**Hand-over after the visit: CNC gantry milling machine for aluminium**

The customer equips vocational workshops and small panel shops. Their trainees cut aluminium plate on plain manual mills and hand routers, and large plates are sent out. They want a three-axis CNC gantry milling machine that an instructor can maintain with ordinary tools and catalogue spares. They would take 30 a year.

What it must do:
- Work area 800 x 1200 mm, vertical travel 150 mm. Work 100 mm high must pass under the bridge.
- Cut through 10 mm plate on a 16 mm wasteboard with a cutter standing out only 25 mm.
- Carry 150 kg of work and fixtures, with 500 N of cutting force in any direction.
- Feed at 10 m/min lengthwise and across, 5 m/min vertically. Cutter drive 4.5 kW at 18,000 rpm.
- Hold ±0.1 mm on finished panels.

Where it goes:
- Through a door 2 m wide and 2 m high, pushed by two people. Floor space 3 x 2 m, including everything that moves.
- No more than 900 kg without coolant and work.
- Coolant and chips are caught and the coolant reused. The coolant store must come out for cleaning without moving the machine.
- Trainees stand beside it. Keep a 25 mm finger gap (ISO 13854) where anything travels over the sides of the frame. The head must not drop when the emergency stop is pressed.
- A separate control cabinet, 400 V three-phase, comes from our controls partner. Its two leads end in size 16B heavy-duty connectors.

Works cost should stay under €14,000 without the cabinet.

We build welded steel machinery. Our largest mill takes weldments up to 2.2 m long, and the press brake cannot fold a deep, narrow box in one piece.

## Design

**What moves, and what it costs in floor**

I start with the long axis. Either the bridge travels over fixed work, or the table travels under a fixed bridge. A travelling bridge needs less floor, but its two feet are over a metre apart and want a screw and motor each, kept in step. A travelling table needs one screw down the middle. With the cutter 480 mm off centre, 500 N tries to turn the table with 240 N m. Carriages 518 mm apart answer that with about 460 N per pair, which is little for carriages rated 26.5 kN. The cost aim settles it: one drive fewer, and the bridge bolts solidly to the base.

The price is length. The tray is 1428 mm long and moves 1220 mm between its stops, so it sweeps 2648 mm. That fits in 3 m. The base itself stays at 2000 mm, because it must go on our mill, and the table overhangs it at both ends of travel.

**Base and table**

The base is welded from S235 tube: two side beams of 120 x 240 x 4, four cross members of 100 x 70 x 4, and two 70 x 70 x 5 beams under the rails. A casting would need a pattern that 30 machines a year don't repay. Flat bars and plates are welded on where rails and drives sit, then milled and ground in place with 3.5 mm of stock. The mill leaves a 3 mm ledge beside each rail seat, so the fitter pushes the rail against it instead of aligning it with a dial gauge. The weldments are stress-relieved before they are machined.

The size 25 rails stand 810 mm apart under the 1060 mm wide table. The table is a frame of 60 x 70 x 3 tube with five ribs, and heavier tubes fill the bays beside each side member, over the rails. Ground pads under these rest on the four carriages. The pads lie inboard of the side beams, so the table's underside at 727 mm passes over beam tops at 694 mm and leaves 33 mm. A finger needs 25. Tubes that are off size or bulged can take 4 mm, weld distortion 3 and paint 1, so a nominal 25 could end at 17.

The tray is 2 mm stainless 304 with 140 mm walls and a flap at the front for sweeping out chips. It is screwed through bonded seals to seven ground lands. Studs in some of those threads hold the work.

**Bridge**

The columns stand 1146 mm apart, inside face to inside face. Each is an 18 mm plate, bolted to the base with six M10 screws and two pins. Alone, the plate is weak sideways: 228 mm wide at the shoulder, it has 0.11 million mm⁴. Two 10 mm gussets, 127 mm deep, raise that to about 11.8 million. The sheet covers round them are too deep for our brake, so each is folded as two halves and welded.

The beam is a 190 x 190 x 8 hollow section. The rails set its height: they are 148 mm apart, and their strips take up 178 mm of the face. For bending, I = (190⁴ − 174⁴)/12 = 32 million mm⁴, so 500 N at the middle of a 1300 mm span gives 500 x 1300³/(48 x 210,000 x 32 million) = 0.003 mm. The beam is not the soft part of this machine.

Its underside is 171 mm above the tray floor. The lowest screw ends under the cable trough leave about 163 mm, so 100 mm work passes.

**Three drives from two sets of parts**

I compare racks with ball screws. A 750 W servo gives 2.4 N m. Through a 3:1 gearbox of 95% efficiency that is 6.8 N m, and on a 40 mm pinion only 6.8/0.02 = 340 N, less than the cut. A 25 x 10 ball screw turns the same torque into 2π x 6.8 x 0.9/0.01 = 3.8 kN. The table with its load is about 300 kg. At 1 m/s² it asks for 300 N, plus 500 N of cutting and some friction, so there is ample reserve.

The gearbox also suits the speed. At 3000 rpm the motor turns the screw at 1000 rpm, which is exactly 10 m/min. Assuming a 21 mm root and a 1356 mm span, the long screw whirls at about 2200 rpm, so driving it directly at full motor speed is out.

X and Y share motor, gearbox, coupling, bearings and bearing blocks. That serves the cost and leaves the instructor one set of spares. Each of these two screws has a fixed angular-contact pair at the driven end and a sliding deep-groove bearing at the other, so it can grow as it warms.

Z has a 400 W servo of 1.27 N m, again 3:1, on a 20 x 5 screw: about 4 kN at 5 m/min. The slide weighs about 20 kg. A ball screw runs back under load, so this motor has a spring-applied brake. Holding the slide takes 196 x 0.005/(2π x 3) = 0.05 N m, against 1.5 N m.

**Head and reach**

The saddle is a 19.5 mm steel plate on four size 20 carriages, with two more size 20 rails on its front for the slide. The risers and spindle plate are aluminium 6061, which keeps the lifted mass down. The spindle is a bought air-cooled unit, 4.5 kW, 18,000 rpm, with an ER25 collet. Its 2.4 N m on an 8 mm cutter is 600 N at the edge, so the 500 N load case is of the right size.

The tray's rim limits the stroke downward: at the lower stop the spindle plate clears it by 4.5 mm. With the spindle in its upper holes, the collet face at the lower sensor is 39.5 mm above a 16 mm wasteboard, which is right for long cutters. For short ones, a second set of holes sets the spindle 25 mm lower. The face then comes to 14.5 mm, so a cutter 25 mm out goes through 10 mm plate and into the board.

**Coolant, oil and cables**

A drain pipe under the tray travels along a fixed gutter. The gutter falls 30 mm to the rear and empties through a 0.5 mm chip basket into the tank. The tank hangs in the base like a drawer and comes out at the rear, once it is drained, its two lock screws are out, and the pump's plug and hose coupling are parted.

A timed pump oils all twelve carriages and three nuts, one meter to each. Cables climb the right column, run inside the beam and reach the head through a round drag chain. Smaller chains serve the table and the spindle. The cabinet's two leads plug into a terminal box on the right side beam.

**Building and servicing it**

The base comes first, then the Y rails and drive, tank and gutter. The table is lowered on and screwed down through holes in its tubes. A 3 mm spacer is ground to the measured gap between the nut's yoke and the table, so the screw isn't bent by welding tolerances. The bridge is squared on its screws and only then pinned. X rails and drive, saddle, Z axis and spindle plate follow, then lines and covers. Once the head's shroud is off and the spindle's lead, hose and drag chain are freed, the spindle comes away from the front with its plate.

The machine rolls in on four castors with soft tyres and brakes. It doesn't mill on them, since the table's 300 N at each reversal rocks it on the soft tyres and, with a brake left off, can set it rolling. Four M20 levelling mounts for 500 kg each come in the box. On site the fitter jacks up one end at a time, sets it on stands, and puts the mounts into the same foot plates in place of the castors. The plates then stand 100 mm off the floor, which leaves 91 mm under the tank's drain for a flat pan.

**Check against the brief**

- Work area: met. Travel between sensors is about 946 x 1206 mm.
- Vertical travel: 150 mm between sensors, with nothing to spare, if each trips 5 mm before its stop as assumed. If one trips earlier on the bench, the flag must be shortened.
- Work 100 mm high: met, about 163 mm free.
- 10 mm plate with a short cutter: met, with the spindle in its lower holes.
- 150 kg and 500 N: met. The drives give 3.8 kN or more against about 0.8 kN and friction. With the load centred, the worst table carriage takes about 2.1 kN of its 26.5 kN, and those in the head about 1 kN of 17.8 kN.
- Feeds and cutter drive: met at rated motor speed.
- ±0.1 mm: to be tested. I estimate that 500 N at the front of the work area sinks the table 0.06 mm, against 0.02 mm in the middle. A front corner, where one side member takes nearly all of it, is worse. The screws' accuracy class isn't set, and steel grows 0.014 mm per °C over 1200 mm. These errors must be added up before release.
- Door: met, 1652 mm wide and 1590 mm high. Pushing by two people is to be tested.
- Floor: met, about 2.66 m long with the flap shut, 2.74 m as it swings, and 1652 mm wide.
- Mass: estimated at 630 kg by assemblies, though adding up stock sections gives about 720 kg. Either is under 900 kg without the screens named below; the first machine will be weighed with them.
- Coolant and chips caught, coolant reused: tray, gutter, basket and pump provide for it; how much splashes over the 140 mm walls or leaks out round the flap is to be tested. Two open 3.4 mm holes in the front wall under the flap must be closed.
- Coolant store: met, out at the rear.
- Trainees beside it: missed until the screens named below are designed and fitted.
- Finger gap over the frame's sides: met, 33 mm by the nominal sizes and 25 mm with all 8 mm of allowance used up; to be measured on the first machine.
- Head held at a stop: the brake holds it, 1.5 N m against 0.05 N m. How far it sinks while the brake closes isn't shown and must be worked out from the closing time.
- Cabinet leads: met, two 16B sockets.
- Upkeep by the instructor: the main wearing parts are bought and held by standard screws, lock nuts and circlips; which tools each change takes has still to be listed and tried.
- Works cost: not costed; the €14,000 has to be checked with the screens included. The single Y drive, the shared X and Y parts and the welded frame serve it.

I accept some weak spots, but not the first as it stands. At the ends of X the spindle plate passes close over the tray's rim, and that gap is unguarded. Interlocked screens, fitted on site round everything that moves and inside the 3 x 2 m, must leave the stop button on the beam's left end within reach and stay locked until axes and cutter stand still; they add cost, wiring for our controls partner, and mass, of which about 180 kg is left. Their frame, their doors for loading and cleaning, and their locks have still to be worked out. Using the lower spindle holes also means moving the coolant nozzle to a second seat, where it covers one of the plate's screws. From there its jet meets the cutter about 27 mm below the collet face, so wherever less than that shows above the plate, as with any cutter only 25 mm out, the cooling is to be tested. The jet strikes the plate first there; if too little then reaches the cutter, a nozzle that reaches in lower is needed.

The screens and their interlocks are not yet in the model that follows, and they hold up its release. The model stands on its castors, as delivered; the four levelling mounts are not among its pieces and must be added to the parts list.

design.py (build123d, millimetres) builds the pieces and their assembly, and ends with product, the parts list, where each made piece names the folder of its shop programs. Its other words: bodies: what moves as one, the first standing still; joins: how the copies of a body hold; joints: a tree, each at 0 in the pose drawn; stops: copies that meet at the end of a range; couples: gears, screws, belts and cables; followers: pushed along until they touch; cables: drawn only; order: each copy with the way it comes from, and how far; show: about six seconds of the product at work; prop: only held or worked on; carries: the load of its use; yearly: how many are made in a year; spec: the ratings, loads, sizes and flows of such a product; drives: what moves each axis; tools: tool points with their payload; unit: two parts of one bought reducer or screw; tolerances: datums, sizes and fits that matter, by piece. Part 1 of 5:

FILE: design.py
"""Bridge CNC milling machine for aluminium: fixed bridge, travelling table, 800 x 1200 work area."""

import math
from functools import cache
from itertools import groupby

from build123d import *


UP, DOWN, RIGHT, LEFT, BACK, FORE = (0, 0, 1), (0, 0, -1), (1, 0, 0), (-1, 0, 0), (0, 1, 0), (0, -1, 0)
LOW, HIGH = (Align.CENTER, Align.CENTER, Align.MIN), (Align.CENTER, Align.CENTER, Align.MAX)
BOTH = (-1, 1)

# ---------------------------------------------------------------- shop standards
PITCH = {3: 0.5, 4: 0.7, 5: 0.8, 6: 1, 8: 1.25, 10: 1.5}
CLEAR = {3: 3.4, 4: 4.5, 5: 5.5, 6: 6.6, 8: 9, 10: 11}
COUNTERBORE = {3: (6.5, 3), 5: (10, 5.5), 6: (11, 6.5), 8: (15, 8.5)}  # diameter, depth
COUNTERSINK = 11.2  # ISO 10642 M5
SHEET = 2  # covers, tray and tank; the inside bend radius equals the thickness
BRACKET_T = 3
STOCK, COLUMN_STOCK = 3.5, 2  # milled and ground off the seats after the weldments are welded and stress-relieved; the order below doesn't show the relief
GRIND = 0.5  # of the stock, this much is ground off
LEDGE_H = 3  # the datum ledge that the mill leaves beside a rail or a row of bearing blocks
WELD_GAP, WELD_BEVEL = 0.3, 4
VENT = 7  # in each closed tube
LEAD_IN = 0.5
FIT_T = 3  # a spacer is ground to the gap that is measured at assembly, within GRIND of this
WASHER = (10, 5.3, 1)  # ISO 7089 M5
RIVET_NUT = {4: dict(hole=6, head=6.9, high=0.5, long=10, thread=4.5, neck=4.7), 6: dict(hole=9, head=13, high=1.5, long=16.5, thread=6.5, neck=7.2)}
RIVET_HEAD = RIVET_NUT[6]["high"]  # what hangs on M6 rivet nuts stands this far off the tube
BUSH_WALL, BUSH_RIM = 2, 1.5  # nylon bushes line the holes that cables pass
PAINT, BLUE = "#e7e5de paint", "#0b72d9 paint"

# ---------------------------------------------------------------- base
BASE_W = 1120
BASE_L = 2000
END_T = 5
SIDE_W, SIDE_H, SIDE_WALL, SIDE_Z = 120, 240, 4, 454  # 33 below the table: 25 for a finger, 8 for tube tolerance, weld distortion and paint
SIDE_X, INNER_X = (BASE_W - SIDE_W) / 2, BASE_W / 2 - SIDE_W
CROSS_W, CROSS_H, CROSS_WALL, CROSS_Z = 100, 70, 4, 516
CROSS_Y = [END_T + CROSS_W / 2 + k * (BASE_L - 2 * END_T - CROSS_W) / 3 for k in range(4)]
DECK_Z = CROSS_Z + CROSS_H
RAIL_BEAM, RAIL_BEAM_WALL = 70, 5
Y_RAIL_X = INNER_X - RAIL_BEAM / 2
Y_STRIP_W, Y_STRIP_T, Y_RAIL_L = 40, 15 - STOCK, 1870
Y_STRIP_Z = DECK_Z + RAIL_BEAM
SPINE_W, SPINE_T = 124, 20 - STOCK
WINDOW_W, WINDOW_R, SPINE_WINDOWS = 70, 15, ((130, 280), (400, 620), (750, 1250))  # lighten the two drive seats where nothing stands on them
NOTCH_W, NOTCH_Z = 24, 660  # the window beside each side beam
LEG_W, LEG_L, LEG_T, LEG_BEND, LEG_Y = 120, 230, 6, 8, (303, 1517)
FOOT_T, FOOT_LIP, FOOT_HOLE = 15, 3, 22
CASTOR_D, CASTOR_W, CASTOR_H, CASTOR_TRAIL = 150, 44, 185, 50
CASTOR_PLATE, CASTOR_BOLTS, CASTOR_T = (110, 140), (80, 105), 6
CASTOR_RACE, CASTOR_RACE_H, CASTOR_HUB, CASTOR_AXLE, CASTOR_RIM = 76, 12, 48, 12, 112
CASTOR_NIPPLE = (6, 12, 28)  # the wheel's grease nipple: diameter, height, distance from the axle
CASTOR_PEDAL = (25, 140, 30)  # the brake's pedal: its two ends, from the king pin, and its width
CASTOR_TURN = (8, 0, 18, 0)

# ---------------------------------------------------------------- profile rails (sizes 20 and 25, square blocks)
RAIL_PITCH = 60
RAIL = {20: dict(w=20, h=17.5, waist=14.6, screw=5, hole=6, head=9.5, sink=8.5), 25: dict(w=23, h=22, waist=16.6, screw=6, hole=7, head=11, sink=9)}
BLOCK = {20: dict(w=44, h=30, gap=4.6, long=77.5, steel=50.5, holes=(36, 32), deep=6), 25: dict(w=48, h=40, gap=5.5, long=84, steel=58, holes=(35, 35), deep=8)}
PORT_DROP, PORT_DEEP = 6, 6  # M6 lubrication port in one end cap
RAIL_CAP_T, ELBOW_L, TUBE_AXIS = 2.5, 11, 9
METER_L, METER_D, METER_ELBOW_L, METER_ELBOW_D = 44, 15, 20, 10

# ---------------------------------------------------------------- screw drives: z runs along the screw from its fixed shoulder, y away from the seat
BIG = dict(d=25, lead=10, journal=20, journal_l=51, thread_l=15, end=17, end_l=25,  # X and Y
           nut=40, nut_l=85, flange=62, flange_t=12, flats=48, circle=51,  # DIN 69051 flanged nut
           bearing=42, bearing_w=12, ring=27, shoulder=34, wall=12, cap_screw=5, cap_holes=38, spacer=25, spacer_l=13, lock=32, lock_t=12,  # 7004 pair
           height=42, rows=22, coupling=40, coupling_l=50, coupling_at=52, gear_at=118,
           frame=80, gear_l=86, adaptor_l=42, pilot=60, gear_circle=70, shaft=20, shaft_l=36,  # planetary gearbox, frame 80
           motor_l=112, motor_pilot=70, motor_circle=90, motor_shaft=19, motor_shaft_l=35, screw=6, flange_l=8)  # 750 W servo
SMALL = dict(d=20, lead=5, journal=15, journal_l=44, thread_l=12, end=12, end_l=20,  # Z
             nut=36, nut_l=51, flange=58, flange_t=10, flats=44, circle=47,
             bearing=35, bearing_w=11, ring=22.7, shoulder=29, wall=10, cap_screw=4, cap_holes=33, spacer=20, spacer_l=11, lock=25, lock_t=9,  # 7202 B pair
             height=31, rows=18, coupling=30, coupling_l=40, coupling_at=46, gear_at=100,
             frame=60, gear_l=75, adaptor_l=36, pilot=40, gear_circle=52, shaft=14, shaft_l=30,  # planetary gearbox, frame 60
             motor_l=125, motor_pilot=50, motor_circle=70, motor_shaft=14, motor_shaft_l=30, screw=5, flange_l=8)  # 400 W servo with brake
DRIVE = {25: BIG, 20: SMALL}
GEAR_RATIO, PILOT_H, PLUG_H = 3, 3, 14
NUT_ANGLES, NUT_PORT_ANGLE, Z_NUT_PORT = (0, 45, 135, 180, 225, 315), -22.5, 17  # M6 lubrication port: in the flange's rim, on Z in its face
CAP_SPIGOT, CAP_GAP, CAP_T, CAP_PLAY, SPACER_PLAY = 2, 0.8, 8, 0.1, 0.1  # a matched pair may be 0.5 narrow: the gap under the cap outlasts that
CAP_D, Z_CAP_W, Z_CAP_R = 68, 44, 5
PEDESTAL_W, PEDESTAL_FOOT, PEDESTAL_FOOT_H, PEDESTAL_BOLTS, PEDESTAL_R = 68, 114, 22, 98, 8.5
BLOCK_TOP, FLOAT_T, GEAR_TOP, GEAR_PLATE_T = 35, 18, 37, 15
COUPLING_HOLE = 46
FLOAT_L, CLIP_GROOVE, CLIP_W, CLIP_T = 16, 19, 1.3, 1.2  # DIN 471 circlip 20 x 1.2
HOUSING_W, HOUSING_L, HOUSING_TOP, HOUSING_BOLTS, HOUSING_ROWS = 66, 60, 26, 48, (28, 50)
YOKE_W, YOKE_EAR, YOKE_WAIST, YOKE_BRIDGE, YOKE_ROWS = 130, 17, 64, (5, 25), (12, 48)  # the Y nut housing reaches round the screw's cover
Z_HOUSING_L, Z_HOUSING_BACK, Z_HOUSING_FRONT = 48, 28, 23.5
WING_W, WING_SCREWS, WING_ROWS, POCKET_D, POCKET_R, POCKET_PLAY = 126, 110, (13, 35), 11, 6, 0.1  # the Z nut housing's wings are keyed into the risers
COVER_W, COVER_H, COVER_Y, COVER_SPACER, SPACER_PITCH, COVER_SKIRT = 90, 18, (295, 1990), 10, 48, 52  # over the Y screw and its drive
SENSOR_L, SENSOR_W, SENSOR_H, SENSOR_HOLES, SENSOR_EYE, SENSOR_OFF = 30, 18, 10, (-7, 9), 7, 15  # the sensing face lies 7 from the middle, away from the lead
SENSOR_IN, Z_SENSOR_IN, SENSOR_GAP = 3, 1, 2  # each sensor trips 7 mm before the buffer, on Z 5 mm, at 2 of its 5 mm range
BUFFER_D, BUFFER_L, BUFFER_STUD = 20, 20, 10  # at peak thrust the one X buffer gives 10 mm and a pair 7 mm; each nut has 13 mm or more left to run
STOP_L, STOP_W, STOP_T, STOP_SCREWS = 54, 40, 10, 38  # the foot
POST_T, POST_W, POST_H, STOP_AT = 20, (34, 20), 55, 46

Y_RANGE = (-170, 1050)
TABLE_W, TABLE_Y = 1060, 415
TUBE_W, TUBE_H, TUBE_WALL = 60, 70, 3
RIBS = (-640, -450, -260, 0, 260, 450, 640)
TABLE_L = 2 * RIBS[-1] + TUBE_W
BAYS = [(TABLE_Y + (a + b) / 2, b - a - TUBE_W) for a, b in zip(RIBS, RIBS[1:])]  # middle and length of the room between two ribs
STRUT_X, STRUT_KEY = (TABLE_W - CROSS_W) / 2 - TUBE_W, 12  # struts of the cross members' tube make a box girder of each side, over its rail
PAD_W, PAD_L, PAD_T, PAD_Y, NUT_PLATE_W = 60, 650, 23 - STOCK, 560, 140
PAD_X = STRUT_X - (CROSS_W - PAD_W) / 2  # the pads lie inboard of the side beams, so all that passes over these leaves 25 mm for a finger (ISO 13854)
TAB_X, TAB_Y, TAB_T = (-180, -72), (250, 425), 6  # under the table, for its drag chain, oil manifold and earth
Y_BLOCKS = (BAYS[2][0], 803)
PAD_Z = Y_STRIP_Z + Y_STRIP_T + BLOCK[25]["h"]
TABLE_Z = PAD_Z + PAD_T
LAND_T = 8 - STOCK
TRAY_W, TRAY_L, TRAY_H, TRAY_Y = TABLE_W, 1428, 140, 434
TRAY_Z = TABLE_Z + TUBE_H + LAND_T
TRAY_SCREW_X = (-440, -220, 0, 220, 440)  # collar studs in place of some of these screws hold the work; the collar presses the same seal
SEAL = (11, 6.7, 1)  # outside, bore, thickness of the bonded seal under each screw; drawn without its lip
DRAIN_X, DRAIN_Y, DRAIN_D, DRAIN_WALL, DRAIN_L = 320, 560, 32, 2, 126
FLAP_W, FLAP_Z, FLAP_GAP = 664, 52, 0.5
HINGE_X, HINGE_W, HINGE_T, HINGE_HOLES, HINGE_KNUCKLES = 246, 48, 5, 30, 5
CATCH_L, CATCH_H, CATCH_EAR, CATCH_X, CATCH_Z, CATCH_HOLE = 30, 20, 16, 351, 130, 2.4
HOLDER, HOLDER_L, HOLDER_GAP = 16, 14, 0.3
PLUNGER_L, PLUNGER_BALL, PLUNGER_STROKE = 12, 3, 0.9
SPOIL, SPOIL_AT = (950, 146, 16), (48, 948)  # an offcut that lies in the tray
SPARE_HOLES, SPARE_Z = 26, 38  # two small holes in the front wall, under the flap
Y_SHOULDER, Y_THREAD, Y_NUT = 1672, 1350, 580
Y_AXIS_Z = DECK_Z + SPINE_T + BIG["height"]
Y_CHAIN_X, Y_CHAIN_ENDS, Y_TROUGH_Y, Y_TROUGH_H = -95, (810, 370), (790, 1500), 18  # the chain's fixed and moving end

# ---------------------------------------------------------------- coolant
GUTTER_W, GUTTER_H, GUTTER_DROP, GUTTER_SCREWS, GUTTER_SCREW_Z = 90, 60, 37, 52, 562
GUTTER_FALL, OUTLET_Y = 30, 1860  # toward the rear
TANK_W, TANK_L, TANK_H, TANK_X, TANK_TOP, TANK_LIP = 360, 540, 180, 180, 372, 26  # a drawer that comes out at the rear once it is drained
TANK_Y = (CROSS_Y[2] + CROSS_Y[3]) / 2
HANGER_L, HANGER_FLANGE, HANGER_PLAY, HANGER_WINDOW, HANGER_KEY, TANK_SCREWS, TANK_LOCKS = 620, 26, 2, (240, 80), 12, (390, 584), 510
CLINCH_HOLE = 8.7  # self-clinching nut M6
TANK_DECK_L, TANK_DECK_DROP, WEIR_H, WEIR_AT = 260, 10, 80, 270  # fines settle behind the weir
BASKET, BASKET_RIM, BASKET_T, BASKET_Y = (340, 240, 70), 372, 1, 1770  # its mesh is a fifth of the nozzle's bore, and it lifts out at the rear with the tank in place
HANDLE, HANDLE_Z, PLUG, PLUG_BOSS, PLUG_Y = (120, 40, 10), 330, (20, 10), (28, 16), 1850
PUMP_X, PUMP_Y, PUMP_HOLE, PUMP_FLANGE, PUMP_FLANGE_T, PUMP_CIRCLE = 150, 1490, 90, 140, 8, 120
PUMP_MOTOR, PUMP_MOTOR_H, PUMP_STEM, PUMP_DEPTH = 96, 135, 56, 155
WELD_NUT = dict(across=11, high=5, pilot=8, pilot_h=0.8)  # DIN 929 M6, under the deck
# the pump's lead and hose part at a plate under the last cross member, beside the pump's way out and over the basket's
PANEL_X, PANEL_Y, PANEL_Z = (215, 300), CROSS_Y[3] - CROSS_W / 2, (462, 540)
PARTING_X, PARTING_Z, PARTING_TURN, HOSE_LANE = (236, 278), 488, (1976, 1987), 105  # lead, hose
BULKHEAD = dict(thread=16, thread_l=12, across=20, collar=5, nut=3, hole=16.2)  # M16 x 1.5
PUMP_SOCKET_H, PUMP_SOCKET_TAIL, PUMP_PLUG_L, PUMP_PLUG_THREAD = 14, 21, 42, (12, 7)  # IEC 61076-2-111, M12 x 1
HOSE_SOCKET_H, HOSE_SOCKET_TAIL, HOSE_PLUG_L, HOSE_PLUG_NOSE, HOSE_BORE = 24, 32, 26, (10, 15), 4
NOZZLE_X, NOZZLE_H, NOZZLE_BLOCK, NOZZLE_SCREWS, NOZZLE_L, HOSE_TAIL = 66, 150, (24, 40, 20), 26, 12, 7
NOZZLE_LOW = (95, 128)  # its seat when the spindle is set lower: the jet passes body and collet nut, and the tip stays over the tray's rim

# ---------------------------------------------------------------- columns: x outward from the machine's middle
COLUMN_Y = 1161
SEAT_T, SEAT_HALF, SEAT_Z, SEAT_NECK = 15 - COLUMN_STOCK, 166, 612, 100
COLUMN_T, COLUMN_Z, COLUMN_HALF = 20 - COLUMN_STOCK, 520, 167
COLUMN_X = BASE_W / 2 + SEAT_T
COLUMN_BOLTS = [(s * y, z) for s in BOTH for y, z in ((135, 635), (135, 680), (78, 545))]
COLUMN_DOWELS = [(s * 95, 657) for s in BOTH]
FOOT_Z, FOOT_TOP, FOOT_X, FOOT_NOTCH, FOOT_SCREW_Z = 510, 735, (573, 826), 795, 620
TAPER_HALF, TAPER_X, TAPER_IN, TAPER_SCREW_Z = (114, 79), (806, 726), 570, (786, 922)  # at the foot, at the top
SPARE_D, TAPER_SPARE, END_SPARE = 4, (3, 11), 15  # small holes beside the column cover's upper screw and under the left end cover's lower one
GUSSET_T, GUSSET_Y, GUSSET_X, GUSSET_Z, GUSSET_TOE = 10, 40, 718, 540, 25
CROWN_X, CROWN_HALF, CROWN_T = (571, 722), 77, 12 - COLUMN_STOCK
BEAM_FOOT_X, BEAM_FOOT_HALF, BEAM_FOOT_T = (566, 728), 85, 15 - STOCK
CROWN_BOLTS = [(x, s * 62) for x in (612, 658, 704) for s in BOTH]
CROWN_DOWEL, DUCT_X, DUCT_D = 704, 650, 50

# ---------------------------------------------------------------- beam
BEAM_L, BEAM, BEAM_WALL, BEAM_R, BEAM_Z = 1440, 190, 8, 16, 975  # EN 10219 hollow section
BEAM_FRONT, BEAM_TOP = COLUMN_Y - BEAM / 2, BEAM_Z + BEAM
TAPER_TOP = BEAM_Z - BEAM_FOOT_T
CROWN_Z = TAPER_TOP - CROWN_T
TAPER_NORMAL = (TAPER_TOP - FOOT_TOP, 0, TAPER_X[0] - TAPER_X[1])  # square to a column cover's outer wall
X_RAIL_Z, X_RAIL_L, X_RAIL_MID = (998, 1146), 1380, 23
X_MID_Z = sum(X_RAIL_Z) / 2
X_STRIP_W, X_LEDGE_W, X_STRIP_T, X_STRIP_L, X_STRIP_SPARE = 30, 8, 13 - STOCK, 1436, -688
X_SEAT_W, X_SEAT_T, X_SEAT_X, X_SEAT_WINDOWS = 125, 20 - STOCK, (-642, 716), ((-560, -110), (-60, 390))
X_AXIS_Y, X_AXIS_Z = 1142.5, BEAM_TOP + X_SEAT_T + BIG["height"]
X_SHOULDER, X_THREAD, X_NUT = 463, 1086, -56  # the nut's seat is measured from the saddle's middle
X_END, X_STOP = 480, 683  # the strikers are long, so that they meet the buffers before the nut meets a bearing block
WIRE_D, WIRE_OFF, MOTOR_WIRE_X = 25, 45, 606  # cable holes into the beam
EXIT_X, EXIT_Z = -110, 1082  # where the head's cables leave the beam
HOOD_X, HOOD_TOP, HOOD_CHAMFER, HOOD_SLOT, HOOD_SLOT_X = (-646, 783), 1295, 12, (1244, 1267), -594
HOOD_Z, HOOD_SCREW_X, HOOD_SCREW_Z = BEAM_TOP + 0.5, (-620, -195, 270, 690), 1173
LUG_W, LUG_T, LUG_L, LUG_CORNER, LUG_SCREWS, END_COVER_R = 30, 8, 168, 11, 146, 10  # the lugs' corners clear a tube of any radius to 24
STOP_BUTTON_Y, STOP_BUTTON_HOLE = 1140, 22.3  # IEC 60947-5-1 panel hole
NAME_W, NAME_H, NAME_D, NAME_RETURN = 404, 100, 20, 14
LABEL_T, LABEL_R, X_LABEL, X_LABEL_X, Z_LABEL, Z_LABEL_H = 2, 8, (58, 46), 635, (37, 180), 387
TROUGH_X, TROUGH_W, TROUGH_Z, TROUGH_WALLS, TROUGH_SCREW_X = (20, 710), 80, 975, (70, 40), (60, 360, 660)  # its screws clear the tray's rim by 25 mm
TROUGH_Y, TROUGH_SCREW_Z = BEAM_FRONT + BEAM + TROUGH_W / 2, 1022
CHAIN_X, CHAIN_R = 110, 135
CHAIN = dict(d=43, bore=33, end=(36, 68, 6), axis=23, holes=56)  # closed, round drag chains and their end brackets
Y_CHAIN = dict(d=22, bore=14, end=(24, 46, 6), axis=13, holes=36)
Z_CHAIN = dict(d=28, bore=22, end=(16, 48, 5), axis=16, holes=39)

# ---------------------------------------------------------------- head: x from its middle, h above the saddle's lower edge, d in front of the saddle's back
HEAD_X = -476
X_RANGE, Z_RANGE = (-X_END - HEAD_X, X_END - HEAD_X), (-115, 45)  # Z: 150 between its sensors
SADDLE_Y, SADDLE_Z = BEAM_FRONT - X_STRIP_T - BLOCK[20]["h"], 975
SADDLE_W, SADDLE_H, SADDLE_T, X_BLOCK_X = 268, 388, 20 - GRIND, 100
X_BLOCK_SINK = 5  # keeps the screws' tips 0.5 off the floor of the blocks' threads
DATUM_PIN, DATUM_PIN_L = 6, 30  # the saddle hangs on its upper blocks by two, and the spindle lies against two
Z_RAIL_X, Z_RAIL_L, Z_RAIL_H, Z_BLOCKS, Z_GROOVE_W, Z_GROOVE_D = 60, 380, 194, (169, 292), 22, 2  # each rail lies against its groove's inner wall
Z_AXIS_D, Z_SHOULDER, Z_THREAD, Z_NUT = SADDLE_T + SMALL["height"], 303, 306, Z_BLOCKS[0] + Z_HOUSING_L / 2
Z_BLOCK_TOP, Z_BLOCK_BOLTS, Z_BLOCK_PINS = 22, 50, 20
RISER_W, RISER_T, RISER_GRIP, SLIDE_W, SLIDE_T = 75, 27, 10.5, 220, 20
SLIDE_H = (86, 323)
RISER_D = SADDLE_T - Z_GROOVE_D + BLOCK[20]["h"]
SLIDE_D = RISER_D + RISER_T
POCKET_END = WING_W / 2 + POCKET_R - (SLIDE_W - RISER_W) / 2  # from the middle of the right riser
SLIDE_SCREW_X, SLIDE_SCREW_H = 98, (128, 183, 238, 293)
FLAG, FLAG_L, FLAG_X, FLAG_H, FLAG_SCREWS = RISER_D - SADDLE_T - SENSOR_H - SENSOR_GAP, 30, 100, 266, 16
Z_STOP_W, Z_STOP_T, Z_STOP_SCREWS, Z_STOP_NOTCH, Z_PAD_T = 68, 28, 48, (24, 9), 8  # notched for the screw
Z_STOP_H = Z_NUT - Z_HOUSING_L + Z_RANGE[0] - Z_PAD_T
ARM_W, ARM_T, ARM_SCREW_X, ARM_PINS, ARM_TAPER, ARM_STEP, ARM_R = 200, 15, (-82, -34, 34, 82), 116, (15, 70), 16, 9
ARM_Z = X_AXIS_Z + HOUSING_TOP
TOP_T, TOP_Y, TOP_SCREW_X, TOP_PINS, TOP_BUFFER_X, TOP_WIRE = 15, (-88, 36), (-88, -48, 48, 88), 136, 88, (94, -30, 14)
TOP_Z = SADDLE_Z + SADDLE_H + TOP_T
EAR_T, EAR_Y, EAR_FOOT, EAR_H, EAR_SCREW_X, EAR_SCREW_Y = 5, (-80, 11), 30, 76, 114, (-64, -8)
CARRIER_X, CARRIER_Y, CARRIER_SCREWS = (64, 134), (14, 215), (40, 25)
SHROUD_H, SHROUD_BROW, SHROUD_LOW, SHROUD_KNEE = 615, 205, 8, 482
SHROUD_FACE, SHROUD_D, SHROUD_BEND, SHROUD_CHEEK, SHROUD_REAR, SHROUD_R = 158, 246, 123, 108, 28, (20, 12, 6)  # the rear ears are short enough to clear the brake's ram
SHROUD_SCREW_H, SHROUD_EAR_SCREWS = (22, 120, 215, 311), ((2, 465), (-66, 465), (2, 420))
STRIKER_L, STRIKER_HEAD, STRIKER_NOTCH = 55, 5.3, 18
SPINDLE_W, SPINDLE_D, SPINDLE_H, SPINDLE_L, SPINDLE_FAN, SPINDLE_SOCKET = 90, 110, 75, 250, 45, 28
SPINDLE_SCREWS, SPINDLE_PINS = [(s * 24, h) for s in BOTH for h in (130, 235, 305)], (130, 280)
SPINDLE_DROP = 25  # a second set of holes takes the spindle this much lower, where a cutter 15 mm out reaches the spoil board
NOSE, NOSE_FLANGE = ((78, 15), (72, 16), (52, 3)), (80, 4)  # diameter or width, length
ARBOR_D, ARBOR_L, COLLET_NUT, COLLET_NUT_L, COLLET_THREAD = 35, 24, 42, 23, 32  # ER25, DIN 6499: M32 x 1.5
CUTTER_D, CUTTER_OUT, CUTTER_GRIP, CUTTER_FLUTE = 8, 49, 26, 20
SPINDLE_AXIS_D = SLIDE_D + SLIDE_T + SPINDLE_D / 2
ARBOR_END = sum(length for _, length in NOSE) + ARBOR_L  # below the spindle's body
# the spindle's lead and the coolant hose cross the Z stroke in a standing drag chain, from a post on the top plate to a mast on the Z plate
Z_CHAIN_X, Z_CHAIN_R, Z_CHAIN_ENDS, Z_CHAIN_LANE = 58, 50, (60, 95), 5  # the fixed and the moving end, over the top plate
Z_CHAIN_LEG = Z_CHAIN_ENDS[1] + Z_RANGE[1] / 2  # where its bend begins; at 237 mm long, it has one leg left at each stop
HOLD_W, HOLD_T, HOLD_FOOT, HOLD_SCREWS = 52, 5, 44, (28, 31)
MAST_W, MAST_HEAD, MAST_FOOT, MAST_SCREW_H = 30, 24, 273, (283, 311)
MANIFOLD, MANIFOLD_STUB, MANIFOLD_EDGE = 18, 8, 7  # square bar; its screws stand this far from its ends
MANIFOLD_L, HEAD_PORT_X, TABLE_PORT_X = 110, (-36, -18, 0, 18, 36), (-30, -10, 10, 30)
MANIFOLD_X, MANIFOLD_Y, TABLE_MANIFOLD = -60, 24, (-160, 310)
Z_MANIFOLD_L, Z_MANIFOLD_H, Z_MANIFOLD_D, Z_PORT_X = 80, 246, 63, (-24, -12, 0, 12, 24)

# ---------------------------------------------------------------- terminal box and oil pump, on the right side beam
BOX_L, BOX_H, BOX_D, BOX_Y, BOX_Z, BOX_SCREWS = 300, 210, 165, 1530, 585, (260, 170)
LID_H, LID_SCREWS, LID_SCREW_DROP, GASKET_W, GASKET_T, GASKET_SQUEEZE, LID_PLAY = 25, 200, 12, 10, 5, 1.75, 0.6
SOCKET, SOCKET_CUT, SOCKET_SCREWS, SOCKET_FLANGE, SOCKET_AT = (43, 113, 29), (35, 82), (32, 103), 5, (40, 110)  # size 16B bulkhead housings
LEVER_W, LEVER_Y, LEVER_Z = 57, (26, 66), 18  # their locking levers, swung open
ENTRY, ENTRY_CUT, ENTRY_SCREWS, ENTRY_PITCH, ENTRY_AT = (150, 64, 12), (114, 50), (134, 40), (16, 16), (-10, 55)
GLAND = dict(thread=20, thread_l=7, across=24, collar=5.8, nut=3, hole=20.3, high=24, neck=20.5, bore=13)  # M20 x 1.5, EN 62444
GLAND_X = {"X motor": -60, "Y motor": -15, "spindle": 30, "Z motor": 75}  # each of these grips its lead's screen all round, on bare metal
SOCKET_ROW = {"earth": -38, "Z motor": -26, "spindle": -10, "coolant pump": 5, "oil pump": 14, "Y motor": 25, "X motor": 35, "Z encoder": -30, "Y encoder": -20, "X encoder": -10}
EARTH_BAR, EARTH_BAR_AT, EARTH_BAR_STUDS, EARTH_BAR_END, EARTH_BAR_PITCH = (10, 110, 12), (100, 34), 96, (14, 5), 10
EARTH_WAYS = ("box", "earth", "Z motor", "spindle", "coolant pump", "oil pump", "Y motor", "X motor")  # one conductor to a screw, EN 60204-1
BOARD, BOARD_R, BOARD_T, BOARD_AT, BOARD_SCREWS, STANDOFF_H = (190, 70), 2, 1.6, (-30, 30), (180, 36), 10
TERMINAL_X = (-72, -53, -34, -15, 4, 23, 42, 64)  # six sensors, the brake and the stop button, along the board's lower edge
TERMINAL_Y, TERMINAL_WIRE = 29, 4
EARTH_L, EARTH_LUG, EARTH_WASHER, EARTH_NUT_H = 16, (9.5, 0.8, 18), (9.2, 5.1, 1.2), 4.7  # lug: ring, thickness, reach
BOX_EARTH_X, BOX_EARTH_Y = {"supply": 110, "to head": 85, "to base": 60, "to beam": -10, "to lid": -100}, -72  # a stud for each conductor
HEAD_EARTH, BASE_EARTH, SPINE_EARTH, TABLE_EARTH, BEAM_EARTH_X = (-45, -55), (40, 1420), (-40, 690), (-98, 270), -220
OILER, OILER_Y, OILER_Z, OILER_SCREWS, OILER_T = (110, 170, 95), 860, 590, 130, 2
# diameter of each lead that leaves the box; those without a gland go in this order through the entry plate
LEADS = {"Y front sensor": 4, "Y rear sensor": 4, "X left sensor": 4, "X right sensor": 4, "Z lower sensor": 4, "Z upper sensor": 4,
         "oil pump": 6, "coolant pump": 7, "Y encoder": 7, "X encoder": 7, "Z brake": 5, "stop button": 5,
         "Y motor": 8, "X motor": 8, "Z motor": 8, "Z encoder": 7, "spindle": 10, "to head": 4, "to base": 4, "to beam": 4}


# ================================================================ helpers
def spot(origin, way, x_dir=None):
    """A place whose z axis points along way."""
    return Location(Plane(origin, x_dir=x_dir, z_dir=way))


def facing(way, points):
    return [spot(p, way) for p in points]


def grid(dx, dy, x=0, y=0, z=0):
    return [(x + i * dx / 2, y + j * dy / 2, z) for i in BOTH for j in BOTH]


def ring(d, angles, z=0):
    return [(d / 2 * math.cos(math.radians(a)), d / 2 * math.sin(math.radians(a)), z) for a in angles]


def corners(d, z=0):
    return ring(d, (45, 135, 225, 315), z)


def into(places, holes, grip=0):
    """The screws that go into these holes of each placed piece, their heads grip above the holes' mouths."""
    return [place * hole * Pos(0, 0, grip) for place in places for hole in holes]


def behind(holes, t):
    """The same holes, seen from the far side of a wall."""
    return [hole * spot((0, 0, -t), DOWN) for hole in holes]


def drill(holes, d, depth=None):
    with Locations(*holes):
        Hole(d / 2, depth)


def tap(holes, d, depth):
    """Blind threads: the core hole runs three pitches deeper."""
    with Locations(*holes):
        Cylinder(d / 2, depth, align=HIGH, mode=Mode.SUBTRACT)
        Cylinder(round(d - PITCH[d], 1) / 2, depth + 3 * PITCH[d], align=HIGH, mode=Mode.SUBTRACT)


def counterbore(holes, d, depth=None):
    with Locations(*holes):
        CounterBoreHole(CLEAR[d] / 2, COUNTERBORE[d][0] / 2, depth or COUNTERBORE[d][1])


def sunk(thickness, d):
    """What a counterbored screw clamps."""
    return thickness - COUNTERBORE[d][1]


def rod(d, z0, z1, mode=Mode.ADD):
    with Locations((0, 0, min(z0, z1))):
        Cylinder(d / 2, abs(z1 - z0), align=LOW, mode=mode)


def lead_in(part, d, z):
    """Chamfers the mouth of a round seat."""
    chamfer([e for e in part.edges().filter_by(GeomType.CIRCLE) if abs(e.radius - d / 2) < 0.01 and abs(e.arc_center.Z - z) < 0.01], LEAD_IN)


def near(sketch, points):
    return [sketch.vertices().sort_by_distance((*p, 0))[0] for p in points]


def mirrored(half):
    """An outline from its right half."""
    return [*half, *[(-x, y) for x, y in reversed(half)]]


def tube_section(w, h, wall, r=None):
    """A hollow section that stands on y = 0."""
    r = r or wall + 1
    with BuildSketch() as section:
        with Locations((0, h / 2)):
            RectangleRounded(w, h, r)
            RectangleRounded(w - 2 * wall, h - 2 * wall, r - wall, mode=Mode.SUBTRACT)
    return section.sketch


def beside(points, t):
    """The line that runs t to the left of a polyline."""
    ways = [(Vector(b) - Vector(a)).normalized() for a, b in zip(points, points[1:])]
    lefts = [Vector(-w.Y, w.X) for w in ways]
    pairs = zip([lefts[0], *lefts], [*lefts, lefts[-1]])
    return [tuple(Vector(p) + (a + b) * t / (1 + a.dot(b)))[:2] for p, (a, b) in zip(points, pairs)]


def bent_section(points, t=SHEET, r=None):
    """The section of a sheet that lies to the left of a polyline, with an inside radius r at each bend."""
    r, other = r or t, beside(points, t)
    with BuildSketch() as section:
        Polygon(*points, *reversed(other), align=None)
        for a, b, c, mate in zip(points, points[1:], points[2:], other[1:]):
            turns_left = (Vector(b) - Vector(a)).cross(Vector(c) - Vector(b)).Z > 0
            fillet(near(section, [mate if turns_left else b]), r)
            fillet(near(section, [b if turns_left else mate]), r + t)
    return section.sketch


def flange(length, height, wing=0, t=SHEET):
    """A wall folded up from a sheet that ends at x = 0: height over all, and wing longer than its bend at each end."""
    with BuildPart() as wall:
        with BuildSketch(Plane.YZ):
            Rectangle(length, t, align=(Align.CENTER, Align.MIN))
        revolve(axis=Axis((0, 0, 2 * t), FORE), revolution_arc=90)
        with Locations((1.5 * t, 0, 2 * t)):
            Box(t, length + 2 * wing, height - 2 * t, align=LOW)
    return wall.part


def pan(w, length, h, t=SHEET):
    """A sheet with four walls folded up; the corner seams, TIG-welded shut, are drawn without their beads."""
    with BuildPart() as folded:
        Box(w - 4 * t, length - 4 * t, t, align=LOW)
        for s in BOTH:
            with Locations(spot((s * (w / 2 - 2 * t), 0, 0), UP, (s, 0, 0))):
                add(flange(length - 4 * t, h, t - WELD_GAP, t))
            with Locations(spot((0, s * (length / 2 - 2 * t), 0), UP, (0, s, 0))):
                add(flange(w - 4 * t, h, t - WELD_GAP, t))
    return folded.part


def rail_holes(length):
    count = int((length - 16) // RAIL_PITCH) + 1
    return [(k - (count - 1) / 2) * RAIL_PITCH for k in range(count)]


def block_holes(size):
    return facing(UP, grid(*BLOCK[size]["holes"], z=BLOCK[size]["h"]))


def nut_holes(size):
    return facing(DOWN, ring(DRIVE[size]["circle"], NUT_ANGLES))


def cap_holes(size):
    return facing(UP, grid(DRIVE[size]["cap_holes"], DRIVE[size]["cap_holes"], z=CAP_SPIGOT))


def fixed_back(size):
    return -2 * DRIVE[size]["bearing_w"] - DRIVE[size]["wall"]


def fixed_rows(size):
    """Where a fixed block's two rows of bolts stand, and its pins between them."""
    middle = (fixed_back(size) + CAP_SPIGOT) / 2
    return [middle + s * DRIVE[size]["rows"] / 2 for s in BOTH], middle


def on_seat(*rows):
    """A hole through each foot of a pedestal at each of these places, in its drive's coordinates."""
    return facing(BACK, [(s * PEDESTAL_BOLTS / 2, -BIG["height"], z) for z in rows for s in BOTH])


def manifold_holes(length):
    return facing(UP, [(s * (length / 2 - MANIFOLD_EDGE), 0, 0) for s in BOTH])


def chain_holes(chain):
    return facing(UP, [(0, s * chain["holes"] / 2, 0) for s in BOTH])


def windows(spans):
    """The openings in a drive's seat, each from one place along x to another."""
    with BuildSketch() as openings:
        for a, b in spans:
            with Locations(((a + b) / 2, 0)):
                RectangleRounded(b - a, WINDOW_W, WINDOW_R)
    return openings.sketch


def seen_from(place, places):
    """Places in the coordinates of the piece that stands at place."""
    return [place.inverse() * p for p in places]


def point(place, *at):
    return tuple((place * Pos(*at)).position)


def taper(z, ends):
    """A size of the column at height z."""
    return ends[0] + (ends[1] - ends[0]) * (z - FOOT_TOP) / (TAPER_TOP - FOOT_TOP)


# ================================================================ where things stand
AT = {}  # the places of each piece's copies
X_DRIVE = spot((X_SHOULDER, X_AXIS_Y, X_AXIS_Z), LEFT, FORE)
Y_DRIVE = spot((0, Y_SHOULDER, Y_AXIS_Z), FORE, RIGHT)
HEAD = spot((HEAD_X, SADDLE_Y, SADDLE_Z), FORE, RIGHT)  # x, h, d
Z_DRIVE = HEAD * spot((0, Z_SHOULDER, Z_AXIS_D), FORE, RIGHT)
DRIVES = {"X": (X_DRIVE, 25), "Y": (Y_DRIVE, 25), "Z": (Z_DRIVE, 20)}
THREAD = {"X": X_THREAD, "Y": Y_THREAD, "Z": Z_THREAD}
X_NUT_AT = X_DRIVE * Pos(0, 0, X_SHOULDER - HEAD_X - X_NUT)
Y_NUT_AT = Y_DRIVE * Pos(0, 0, Y_SHOULDER - Y_NUT)
Z_NUT_AT = Z_DRIVE * Pos(0, 0, Z_SHOULDER - Z_NUT)
COLUMNS = [Pos(0, COLUMN_Y, 0) * Rot(0, 0, a) for a in (180, 0)]  # left, right
BOX = spot((BASE_W / 2 + RIVET_HEAD, BOX_Y, BOX_Z), RIGHT, BACK)
TOP = Pos(HEAD_X, SADDLE_Y, TOP_Z)
SPINDLE = Pos(point(HEAD, 0, SPINDLE_H, SPINDLE_AXIS_D))
TRAY_FRONT = TRAY_Y - TRAY_L / 2

AT["Left side beam"], AT["Right side beam"] = ([Pos(s * SIDE_X, 0, SIDE_Z)] for s in BOTH)
AT["Cross member"] = [Pos(0, y, CROSS_Z) for y in CROSS_Y[:2]]
AT["Tank cross member"] = [Pos(0, y, CROSS_Z) for y in CROSS_Y[2:]]
AT["Rail beam"] = [Pos(s * Y_RAIL_X, BASE_L / 2, DECK_Z) for s in BOTH]
AT["Y rail strip"] = [Pos(s * Y_RAIL_X, BASE_L / 2, Y_STRIP_Z) for s in BOTH]
AT["Spine"] = [Pos(0, BASE_L / 2, DECK_Z)]
AT["End plate"] = [spot((0, y, SIDE_Z), FORE, RIGHT) for y in (END_T, BASE_L)]
AT["Leg"] = AT["Foot plate"] = [spot((s * SIDE_X, y, CASTOR_H), UP, (s, 0, 0)) for s in BOTH for y in LEG_Y]
AT["Castor plate"] = AT["Leg"]
AT["Castor fork"] = [Pos(leg.position) * Rot(0, 0, a) for leg, a in zip(AT["Leg"], CASTOR_TURN)]
AT["Castor wheel"] = AT["Castor tyre"] = [fork * spot((CASTOR_TRAIL, 0, CASTOR_D / 2 - CASTOR_H), FORE) for fork in AT["Castor fork"]]
FOOT_HOLES = facing(DOWN, grid(*CASTOR_BOLTS))
AT["Castor screw"] = into(AT["Leg"], FOOT_HOLES, CASTOR_T)

AT["Y rail"] = [spot((s * Y_RAIL_X, BASE_L / 2, Y_STRIP_Z + Y_STRIP_T), UP, BACK) for s in BOTH]
AT["Y block"] = [spot((s * Y_RAIL_X, y, Y_STRIP_Z + Y_STRIP_T), UP, way) for s in BOTH for y, way in zip(Y_BLOCKS, (BACK, FORE))]
AT["X rail"] = [spot((X_RAIL_MID, BEAM_FRONT - X_STRIP_T, z), FORE, RIGHT) for z in X_RAIL_Z]
AT["X block"] = [spot((HEAD_X + s * X_BLOCK_X, BEAM_FRONT - X_STRIP_T, z), FORE, (s, 0, 0)) for s in BOTH for z in X_RAIL_Z]
AT["Z rail"] = [HEAD * spot((s * Z_RAIL_X, Z_RAIL_H, SADDLE_T - Z_GROOVE_D), UP, BACK) for s in BOTH]
AT["Z block"] = [HEAD * spot((s * Z_RAIL_X, h, SADDLE_T - Z_GROOVE_D), UP, way) for s in BOTH for h, way in zip(Z_BLOCKS, (BACK, FORE))]
GUIDES = {"X": (20, X_RAIL_L, SADDLE_T - X_BLOCK_SINK), "Y": (25, Y_RAIL_L, PAD_T + CROSS_WALL), "Z": (20, Z_RAIL_L, RISER_GRIP)}
for axis, (size, length, grip) in GUIDES.items():
    AT[f"{axis} rail screw"] = into(AT[f"{axis} rail"], [Pos(x, 0, 0) for x in rail_holes(length)], RAIL[size]["h"] - RAIL[size]["sink"])
    AT[f"{axis} block screw"] = into(AT[f"{axis} block"], block_holes(size), grip)
RAIL_CAPS = {"X": "Rail cap", "Y": "Y rail cap", "Z": "Z rail cap"}
for axis, name in RAIL_CAPS.items():
    AT[name] = into(AT[f"{axis} rail screw"], [Pos()], RAIL[GUIDES[axis][0]]["sink"])
PORT = {size: spot((b["long"] / 2, 0, b["h"] - PORT_DROP), RIGHT, BACK) for size, b in BLOCK.items()}
AT["Oil meter"] = [spot(point(block * PORT[20]), (s, 0, 0), DOWN) for block, s in zip(AT["X block"][1::2], BOTH)]
NUT_PORT = {25: Rot(0, 0, NUT_PORT_ANGLE) * spot((BIG["flange"] / 2, 0, -BIG["flange_t"] / 2), RIGHT, BACK), 20: spot((0, -Z_NUT_PORT, -SMALL["flange_t"]), DOWN, LEFT)}
AT["Meter elbow"] = [*[spot(point(block * PORT[20]), (s, 0, 0), UP) for block, s in zip(AT["X block"][::2], BOTH)], X_NUT_AT * NUT_PORT[25]]
AT["Oil elbow"] = [Y_NUT_AT * NUT_PORT[25], *[block * PORT[25] * Rot(0, 0, turn) for block, turn in zip(AT["Y block"], (180, 0, 0, 180))]]  # those of the Y blocks point inward
AT["Z oil elbow"] = [*[spot(point(block * PORT[20]), way, LEFT) for block, way in zip(AT["Z block"], (UP, DOWN) * 2)], Z_NUT_AT * NUT_PORT[20]]

for axis, (drive, size) in DRIVES.items():
    s = DRIVE[size]
    gear = drive * spot((0, 0, -s["gear_at"]), UP, LEFT if axis == "Z" else RIGHT)
    motor = gear * spot((0, 0, -s["gear_l"]), UP, FORE if axis == "Y" else RIGHT)  # the Y motor's plugs point sideways, under the cover
    AT[f"{axis} ball screw"] = [drive]
    AT[f"{axis} bearing inner ring"] = AT[f"{axis} bearing outer ring"] = [drive * Pos(0, 0, -k * s["bearing_w"]) for k in (1, 2)]
    AT[f"{axis} lock nut"] = [drive * Pos(0, 0, -2 * s["bearing_w"] - s["spacer_l"])]
    AT[f"{axis} coupling"] = [drive * Pos(0, 0, -s["coupling_at"])]
    AT[f"{axis} gearbox case"] = AT[f"{axis} gearbox output"] = AT[f"{axis} gearbox input"] = [gear]
    AT[f"{axis} servo stator"] = AT[f"{axis} servo rotor"] = [motor]
    AT[f"{axis} gearbox screw"] = into([gear], facing(UP, corners(s["gear_circle"])), GEAR_PLATE_T)
    AT[f"{axis} servo screw"] = into([motor], facing(DOWN, corners(s["motor_circle"])), s["flange_l"])
    AT[f"{axis} cap screw"] = into([drive], cap_holes(size), CAP_T - CAP_SPIGOT)
for axis, nut in (("X", X_NUT_AT), ("Y", Y_NUT_AT), ("Z", Z_NUT_AT)):
    size = DRIVES[axis][1]
    AT[f"{axis} ball nut"] = AT[f"{axis} nut housing"] = [nut]
    AT[f"{axis} nut screw"] = into([nut], nut_holes(size), DRIVE[size]["flange_t"])
AT["Fixed block"] = AT["Bearing cap"] = [X_DRIVE, Y_DRIVE]
AT["Bearing spacer"] = [d * Pos(0, 0, -2 * BIG["bearing_w"]) for d in (X_DRIVE, Y_DRIVE)]
AT["Floating block"] = AT["Floating inner ring"] = AT["Floating outer ring"] = [DRIVES[a][0] * Pos(0, 0, THREAD[a]) for a in "XY"]
AT["Circlip"] = into(AT["Floating block"], [Pos()], BIG["bearing_w"])
AT["Gearbox bracket"] = [AT[f"{a} gearbox case"][0] for a in "XY"]
FIXED_ROWS, FIXED_MID = fixed_rows(25)
for k, axis in enumerate("XY"):
    AT[f"{axis} seat screw"] = [p for name, rows in (("Fixed block", FIXED_ROWS), ("Floating block", [FLOAT_T / 2]), ("Gearbox bracket", [GEAR_PLATE_T / 2]))
                                for p in into([AT[name][k]], on_seat(*rows), PEDESTAL_FOOT_H)]
    AT[f"{axis} seat dowel"] = behind(into([AT["Fixed block"][k]], on_seat(FIXED_MID), PEDESTAL_FOOT_H), 0)
AT["Z fixed block"] = AT["Z bearing cap"] = [Z_DRIVE]
AT["Z bearing spacer"] = [Z_DRIVE * Pos(0, 0, -2 * SMALL["bearing_w"])]
Z_FIXED_ROWS, Z_FIXED_MID = fixed_rows(20)
Z_BLOCK_FOOT = SMALL["height"] - FIT_T
Z_BLOCK_HOLES = facing(FORE, [(s * Z_BLOCK_BOLTS / 2, -Z_BLOCK_FOOT, z) for z in Z_FIXED_ROWS for s in BOTH])
Z_BLOCK_DOWELS = facing(FORE, [(s * Z_BLOCK_PINS / 2, -Z_BLOCK_FOOT, Z_FIXED_MID) for s in BOTH])
AT["Z fixed block screw"], AT["Z block dowel"] = into([Z_DRIVE], Z_BLOCK_HOLES, sunk(SADDLE_T, 8) + FIT_T), into([Z_DRIVE], Z_BLOCK_DOWELS, -8)
HOUSING_UNDER, YOKE_TOP = BIG["height"] - SENSOR_H - SENSOR_GAP, PAD_Z - FIT_T - Y_AXIS_Z  # the sensors see the face underneath
AT["Y fitted spacer"] = [Y_NUT_AT * spot((0, YOKE_TOP, HOUSING_L / 2), BACK, RIGHT)]
AT["Z fitted spacer"] = [Z_DRIVE * spot((0, -SMALL["height"], Z_FIXED_MID), BACK, RIGHT)]
WING_Y = SLIDE_D - POCKET_D - Z_AXIS_D
HOUSING_HOLES = {axis: facing(BACK, [(s * across / 2, top, z) for s in BOTH for z in rows]) for axis, across, top, rows in (
    ("X", HOUSING_BOLTS, HOUSING_TOP, HOUSING_ROWS), ("Y", YOKE_W - YOKE_EAR, YOKE_TOP, YOKE_ROWS), ("Z", WING_SCREWS, Z_HOUSING_FRONT, WING_ROWS))}
AT["X housing screw"] = into([X_NUT_AT], HOUSING_HOLES["X"], sunk(ARM_T, 8))
AT["Y housing screw"] = into([Y_NUT_AT], HOUSING_HOLES["Y"], sunk(PAD_T, 8) + FIT_T)
AT["Z housing screw"] = into([Z_NUT_AT], HOUSING_HOLES["Z"], sunk(0, 6))
FIXED_TOP_HOLES, FLOAT_TOP_HOLES = (facing(BACK, [(s * SPACER_PITCH / 2, BLOCK_TOP, z) for s in BOTH]) for z in (FIXED_MID, FLOAT_T / 2))
AT["Y cover"] = [Pos(0, 0, Y_AXIS_Z + BLOCK_TOP + COVER_SPACER + SHEET)]
AT["Y cover spacer"] = into(AT["Fixed block"][1:], FIXED_TOP_HOLES) + into(AT["Floating block"][1:], FLOAT_TOP_HOLES)
AT["Y cover screw"] = into(AT["Y cover spacer"], [Pos()], COVER_SPACER + SHEET)

X_SENSOR_X = (X_NUT - HOUSING_L - X_END + SENSOR_IN, X_NUT + X_END - SENSOR_IN)
AT["X sensor"] = [spot((x, X_AXIS_Y + SENSOR_OFF, BEAM_TOP + X_SEAT_T), UP, FORE) for x in X_SENSOR_X]
AT["Y sensor"] = [spot((SENSOR_OFF, y, DECK_Z + SPINE_T), UP, LEFT) for y in (Y_NUT - HOUSING_L + Y_RANGE[0] + SENSOR_IN, Y_NUT + Y_RANGE[1] - SENSOR_IN)]

AT["Z sensor"] = [HEAD * spot((FLAG_X, FLAG_H + end + s * (FLAG_L / 2 - Z_SENSOR_IN) + SENSOR_EYE, SADDLE_T), UP, FORE) for end, s in zip(Z_RANGE, BOTH)]
SENSOR_SCREWS = facing(UP, [(SENSOR_HOLES[0], s * SENSOR_HOLES[1] / 2, 0) for s in BOTH])
for axis in "XYZ":
    AT[f"{axis} sensor screw"] = into(AT[f"{axis} sensor"], SENSOR_SCREWS, sunk(SENSOR_H, 3))

Y_STOP = (PAD_Y - PAD_L / 2 + Y_RANGE[0] - BUFFER_L, PAD_Y + PAD_L / 2 + Y_RANGE[1] + BUFFER_L)
AT["Stop foot"] = AT["Stop post"] = [*[spot((s * X_STOP, BEAM_FRONT, X_MID_Z), FORE, (-s, 0, 0)) for s in BOTH],
                                     *[spot((s * Y_RAIL_X, y, Y_STRIP_Z + Y_STRIP_T), UP, way) for s in BOTH for y, way in zip(Y_STOP, (BACK, FORE))]]
STOP_HOLES, STOP_STUD = facing(UP, [((s * STOP_SCREWS - POST_T) / 2, 0, 0) for s in BOTH]), spot((0, 0, STOP_AT), RIGHT)
AT["Stop screw"], AT["Buffer"] = into(AT["Stop foot"], STOP_HOLES, STOP_T), into(AT["Stop post"], [STOP_STUD])

AT["Table side"] = [spot((s * (TABLE_W - TUBE_W) / 2, TABLE_Y, TABLE_Z), UP, (0, -s, 0)) for s in BOTH]
AT["Table end"] = [spot((0, TABLE_Y + s * RIBS[-1], TABLE_Z), UP, (s, 0, 0)) for s in BOTH]
AT["Table rib"] = [Pos(0, TABLE_Y + y, TABLE_Z) for y in RIBS[1:-1]]
AT["Table land"] = [Pos(0, TABLE_Y + y, TABLE_Z + TUBE_H) for y in RIBS]
AT["Left block pad"], AT["Right block pad"] = ([Pos(s * PAD_X, PAD_Y, PAD_Z)] for s in BOTH)
AT["Nut plate"] = [Pos(0, TABLE_Y + RIBS[4] / 2, PAD_Z)]
STRUTS = {"Short strut": (BOTH, (0, 1, 5)), "Front block strut": (BOTH, (2,)), "Long strut": (BOTH, (3,)), "Left block strut": ((-1,), (4,)), "Right block strut": ((1,), (4,))}  # sides, bays
for name, (sides, bays) in STRUTS.items():
    AT[name] = [spot((s * STRUT_X, BAYS[k][0], TABLE_Z), UP, (s, 0, 0)) for s in sides for k in bays]
TAB_Z = TABLE_Z - TAB_T
AT["Table tab"] = [Pos(sum(TAB_X) / 2, sum(TAB_Y) / 2, TAB_Z)]
AT["Table manifold"] = [spot((*TABLE_MANIFOLD, TAB_Z), DOWN, BACK)]
AT["Y chain trough"] = [Pos(Y_CHAIN_X, 0, DECK_Z)]
AT["Y chain bracket"] = [spot((Y_CHAIN_X, y, z), way, BACK) for y, z, way in zip(Y_CHAIN_ENDS, (DECK_Z + SHEET, TAB_Z), (UP, DOWN))]
AT["Y chain screw"] = into(AT["Y chain bracket"], chain_holes(Y_CHAIN), Y_CHAIN["end"][2])
AT["Y chain nut"] = behind(AT["Y chain screw"][:2], Y_CHAIN["end"][2] + SHEET)
AT["Tray"] = [Pos(0, TRAY_Y, TRAY_Z)]
LAND_HOLES = facing(UP, [(x, 0, LAND_T) for x in TRAY_SCREW_X])
AT["Tray seal"], AT["Tray screw, thread lock"] = (into(AT["Table land"], LAND_HOLES, SHEET + grip) for grip in (0, SEAL[2]))
AT["Spoil board"] = [Pos(*SPOIL_AT, TRAY_Z + SHEET)]
GUTTER = Pos(DRAIN_X, BASE_L, DECK_Z) * Rot(-math.degrees(math.atan2(GUTTER_FALL, BASE_L)), 0, 0)  # from its rear end
AT["Drain pipe"] = [Pos(DRAIN_X, DRAIN_Y, TRAY_Z + SHEET), GUTTER * Pos(0, OUTLET_Y - BASE_L, SHEET)]
AT["Flap"] = [spot((0, TRAY_FRONT, TRAY_Z + FLAP_Z), FORE, RIGHT)]
AT["Hinge fixed leaf"] = AT["Hinge moving leaf"] = [AT["Flap"][0] * Pos(s * HINGE_X, 0, 0) for s in BOTH]
LEAF_HOLES = {side: facing(UP, [(s * HINGE_HOLES / 2, side * HINGE_HOLES / 2, 0) for s in BOTH]) for side in BOTH}
for name, side in (("Hinge", -1), ("Flap", 1)):
    AT[f"{name} screw"] = into(AT["Hinge fixed leaf"], LEAF_HOLES[side], HINGE_T)
    AT[f"{name} nut"] = behind(into(AT["Hinge fixed leaf"], LEAF_HOLES[side]), SHEET)
AT["Catch tab"] = [spot((s * CATCH_X, TRAY_FRONT, TRAY_Z + CATCH_Z), FORE, (-s, 0, 0)) for s in BOTH]
AT["Catch holder"] = AT["Plunger body"] = [tab * spot((-HOLDER_GAP, 0, HOLDER / 2), RIGHT, BACK) for tab in AT["Catch tab"]]
AT["Plunger ball"] = into(AT["Plunger body"], [Pos()], PLUNGER_STROKE - PLUNGER_BALL / 2)

AT["Gutter"] = [GUTTER]
AT["Gutter end"] = [spot((DRAIN_X, 0, DECK_Z), FORE, RIGHT), spot((DRAIN_X, BASE_L, DECK_Z), BACK, LEFT)]
GUTTER_HOLES = facing(UP, [(s * GUTTER_SCREWS / 2, GUTTER_SCREW_Z - DECK_Z, 0) for s in BOTH])
AT["Gutter washer"], AT["Gutter screw"] = (into(AT["Gutter end"], GUTTER_HOLES, SHEET + grip) for grip in (0, WASHER[2]))
AT["Coolant tank"] = [Pos(TANK_X, TANK_Y, TANK_TOP - TANK_H)]
HANGER_Z, HANGER_X = TANK_TOP - 2 * SHEET, TANK_W / 2 + TANK_LIP + HANGER_PLAY + SHEET
AT["Tank hanger"] = [spot((TANK_X + s * HANGER_X, TANK_Y, HANGER_Z), UP, (s, 0, 0)) for s in BOTH]
AT["Tank screw"] = facing(DOWN, grid(*TANK_SCREWS, TANK_X, TANK_Y, CROSS_Z - RIVET_HEAD - SHEET))
AT["Tank lock screw"] = facing(UP, [(TANK_X + s * TANK_SCREWS[0] / 2, TANK_Y + TANK_LOCKS / 2, TANK_TOP) for s in BOTH])
AT["Tank lock nut"] = behind(AT["Tank lock screw"], 2 * SHEET)
AT["Tank weir"] = [spot((TANK_X, TANK_Y - TANK_L / 2 + WEIR_AT, TANK_TOP - TANK_H + SHEET), FORE, RIGHT)]
AT["Chip basket"] = [Pos(TANK_X, BASKET_Y, TANK_TOP)]
AT["Tank handle"] = [spot((TANK_X, TANK_Y + TANK_L / 2, HANDLE_Z), BACK, RIGHT)]
AT["Drain socket"] = [spot((TANK_X, PLUG_Y, TANK_TOP - TANK_H), DOWN)]
AT["Drain plug"] = into(AT["Drain socket"], [Pos()], PLUG_BOSS[1])
AT["Tank deck"] = [Pos(TANK_X, TANK_Y - TANK_L / 2 + SHEET + TANK_DECK_L / 2, TANK_TOP - TANK_DECK_DROP)]
AT["Coolant pump"] = [Pos(PUMP_X, PUMP_Y, TANK_TOP - TANK_DECK_DROP + BRACKET_T)]
AT["Pump screw"] = into(AT["Coolant pump"], facing(UP, corners(PUMP_CIRCLE)), PUMP_FLANGE_T)
AT["Pump nut"] = behind(AT["Pump screw"], PUMP_FLANGE_T + BRACKET_T)
AT["Coupling plate"] = [spot((sum(PANEL_X) / 2, PANEL_Y, sum(PANEL_Z) / 2), FORE, RIGHT)]
AT["Pump socket"], AT["Hose socket"] = ([spot((x, PANEL_Y, PARTING_Z), BACK, RIGHT)] for x in PARTING_X)
AT["Bulkhead nut"] = behind(AT["Pump socket"] + AT["Hose socket"], BRACKET_T)
AT["Pump plug"], AT["Hose plug"] = into(AT["Pump socket"], [Pos()], PUMP_SOCKET_H), into(AT["Hose socket"], [Pos()], HOSE_SOCKET_H)

AT["Column seat"] = [c * spot((BASE_W / 2, 0, COLUMN_Z), RIGHT, BACK) for c in COLUMNS]
AT["Column plate"] = [c * spot((COLUMN_X, 0, COLUMN_Z), RIGHT, BACK) for c in COLUMNS]
AT["Column gusset"] = [c * spot((COLUMN_X + COLUMN_T, s * GUSSET_Y, GUSSET_Z), FORE, RIGHT) for c in COLUMNS for s in BOTH]
AT["Column crown"] = [c * Pos(DUCT_X, 0, CROWN_Z) for c in COLUMNS]
AT["Beam foot"] = [c * Pos(DUCT_X, 0, TAPER_TOP) for c in COLUMNS]
SEAT_HOLES, SEAT_DOWELS = (facing(UP, [(y, z - COLUMN_Z, 0) for y, z in holes]) for holes in (COLUMN_BOLTS, COLUMN_DOWELS))
AT["Column screw"], AT["Column dowel"] = into(AT["Column plate"], SEAT_HOLES, COLUMN_T), into(AT["Column seat"], SEAT_DOWELS, 2)
CROWN_HOLES = facing(DOWN, [(x - DUCT_X, y, 0) for x, y in CROWN_BOLTS])
AT["Beam screw"], AT["Beam dowel"] = into(AT["Column crown"], CROWN_HOLES), into(AT["Column crown"], [Pos(CROWN_DOWEL - DUCT_X, 0, 0)])
AT["Column cover left half"] = AT["Column cover right half"] = [c * Pos(TAPER_IN, 0, FOOT_TOP) for c in COLUMNS]
AT["Foot cover"] = [c * Pos(FOOT_X[0], 0, FOOT_TOP) for c in COLUMNS]
LEAN = (TAPER_HALF[0] - TAPER_HALF[1]) / (TAPER_TOP - FOOT_TOP)
COVER_SCREWS = [spot((COLUMN_X + COLUMN_T / 2, s * taper(z, TAPER_HALF), z), (0, s, LEAN)) for s in BOTH for z in TAPER_SCREW_Z]
FOOT_SCREWS = [spot((COLUMN_X + COLUMN_T / 2, s * COLUMN_HALF, FOOT_SCREW_Z), (0, s, 0)) for s in BOTH]
AT["Column cover screw"], AT["Foot cover screw"] = into(COLUMNS, COVER_SCREWS, SHEET), into(COLUMNS, FOOT_SCREWS, SHEET)

AT["Beam"] = [Pos(0, COLUMN_Y, BEAM_Z)]
AT["X rail strip"] = [spot((0, BEAM_FRONT, z), FORE, RIGHT) for z in X_RAIL_Z]
AT["X drive seat"] = [Pos(sum(X_SEAT_X) / 2, X_AXIS_Y, BEAM_TOP)]
WIRE_HOLES = facing(UP, [(x, X_AXIS_Y + WIRE_OFF, BEAM_TOP) for x in (*X_SENSOR_X, MOTOR_WIRE_X)])
AT["Wire bush"] = into(WIRE_HOLES[:2], [Pos()], X_SEAT_T) + behind(WIRE_HOLES[2:], BEAM_WALL)  # the last from inside: the motor unit slides over it
AT["Duct bush"] = [Pos(DUCT_X, COLUMN_Y, BEAM_Z + BEAM_WALL), spot((EXIT_X, BEAM_FRONT + BEAM, EXIT_Z), BACK)]
AT["Left end cover"], AT["Right end cover"] = ([spot((s * BEAM_L / 2, COLUMN_Y, BEAM_Z + BEAM / 2), (s, 0, 0), (0, s, 0))] for s in BOTH)
LUG_OFF = (BEAM - LUG_W) / 2 - BEAM_WALL
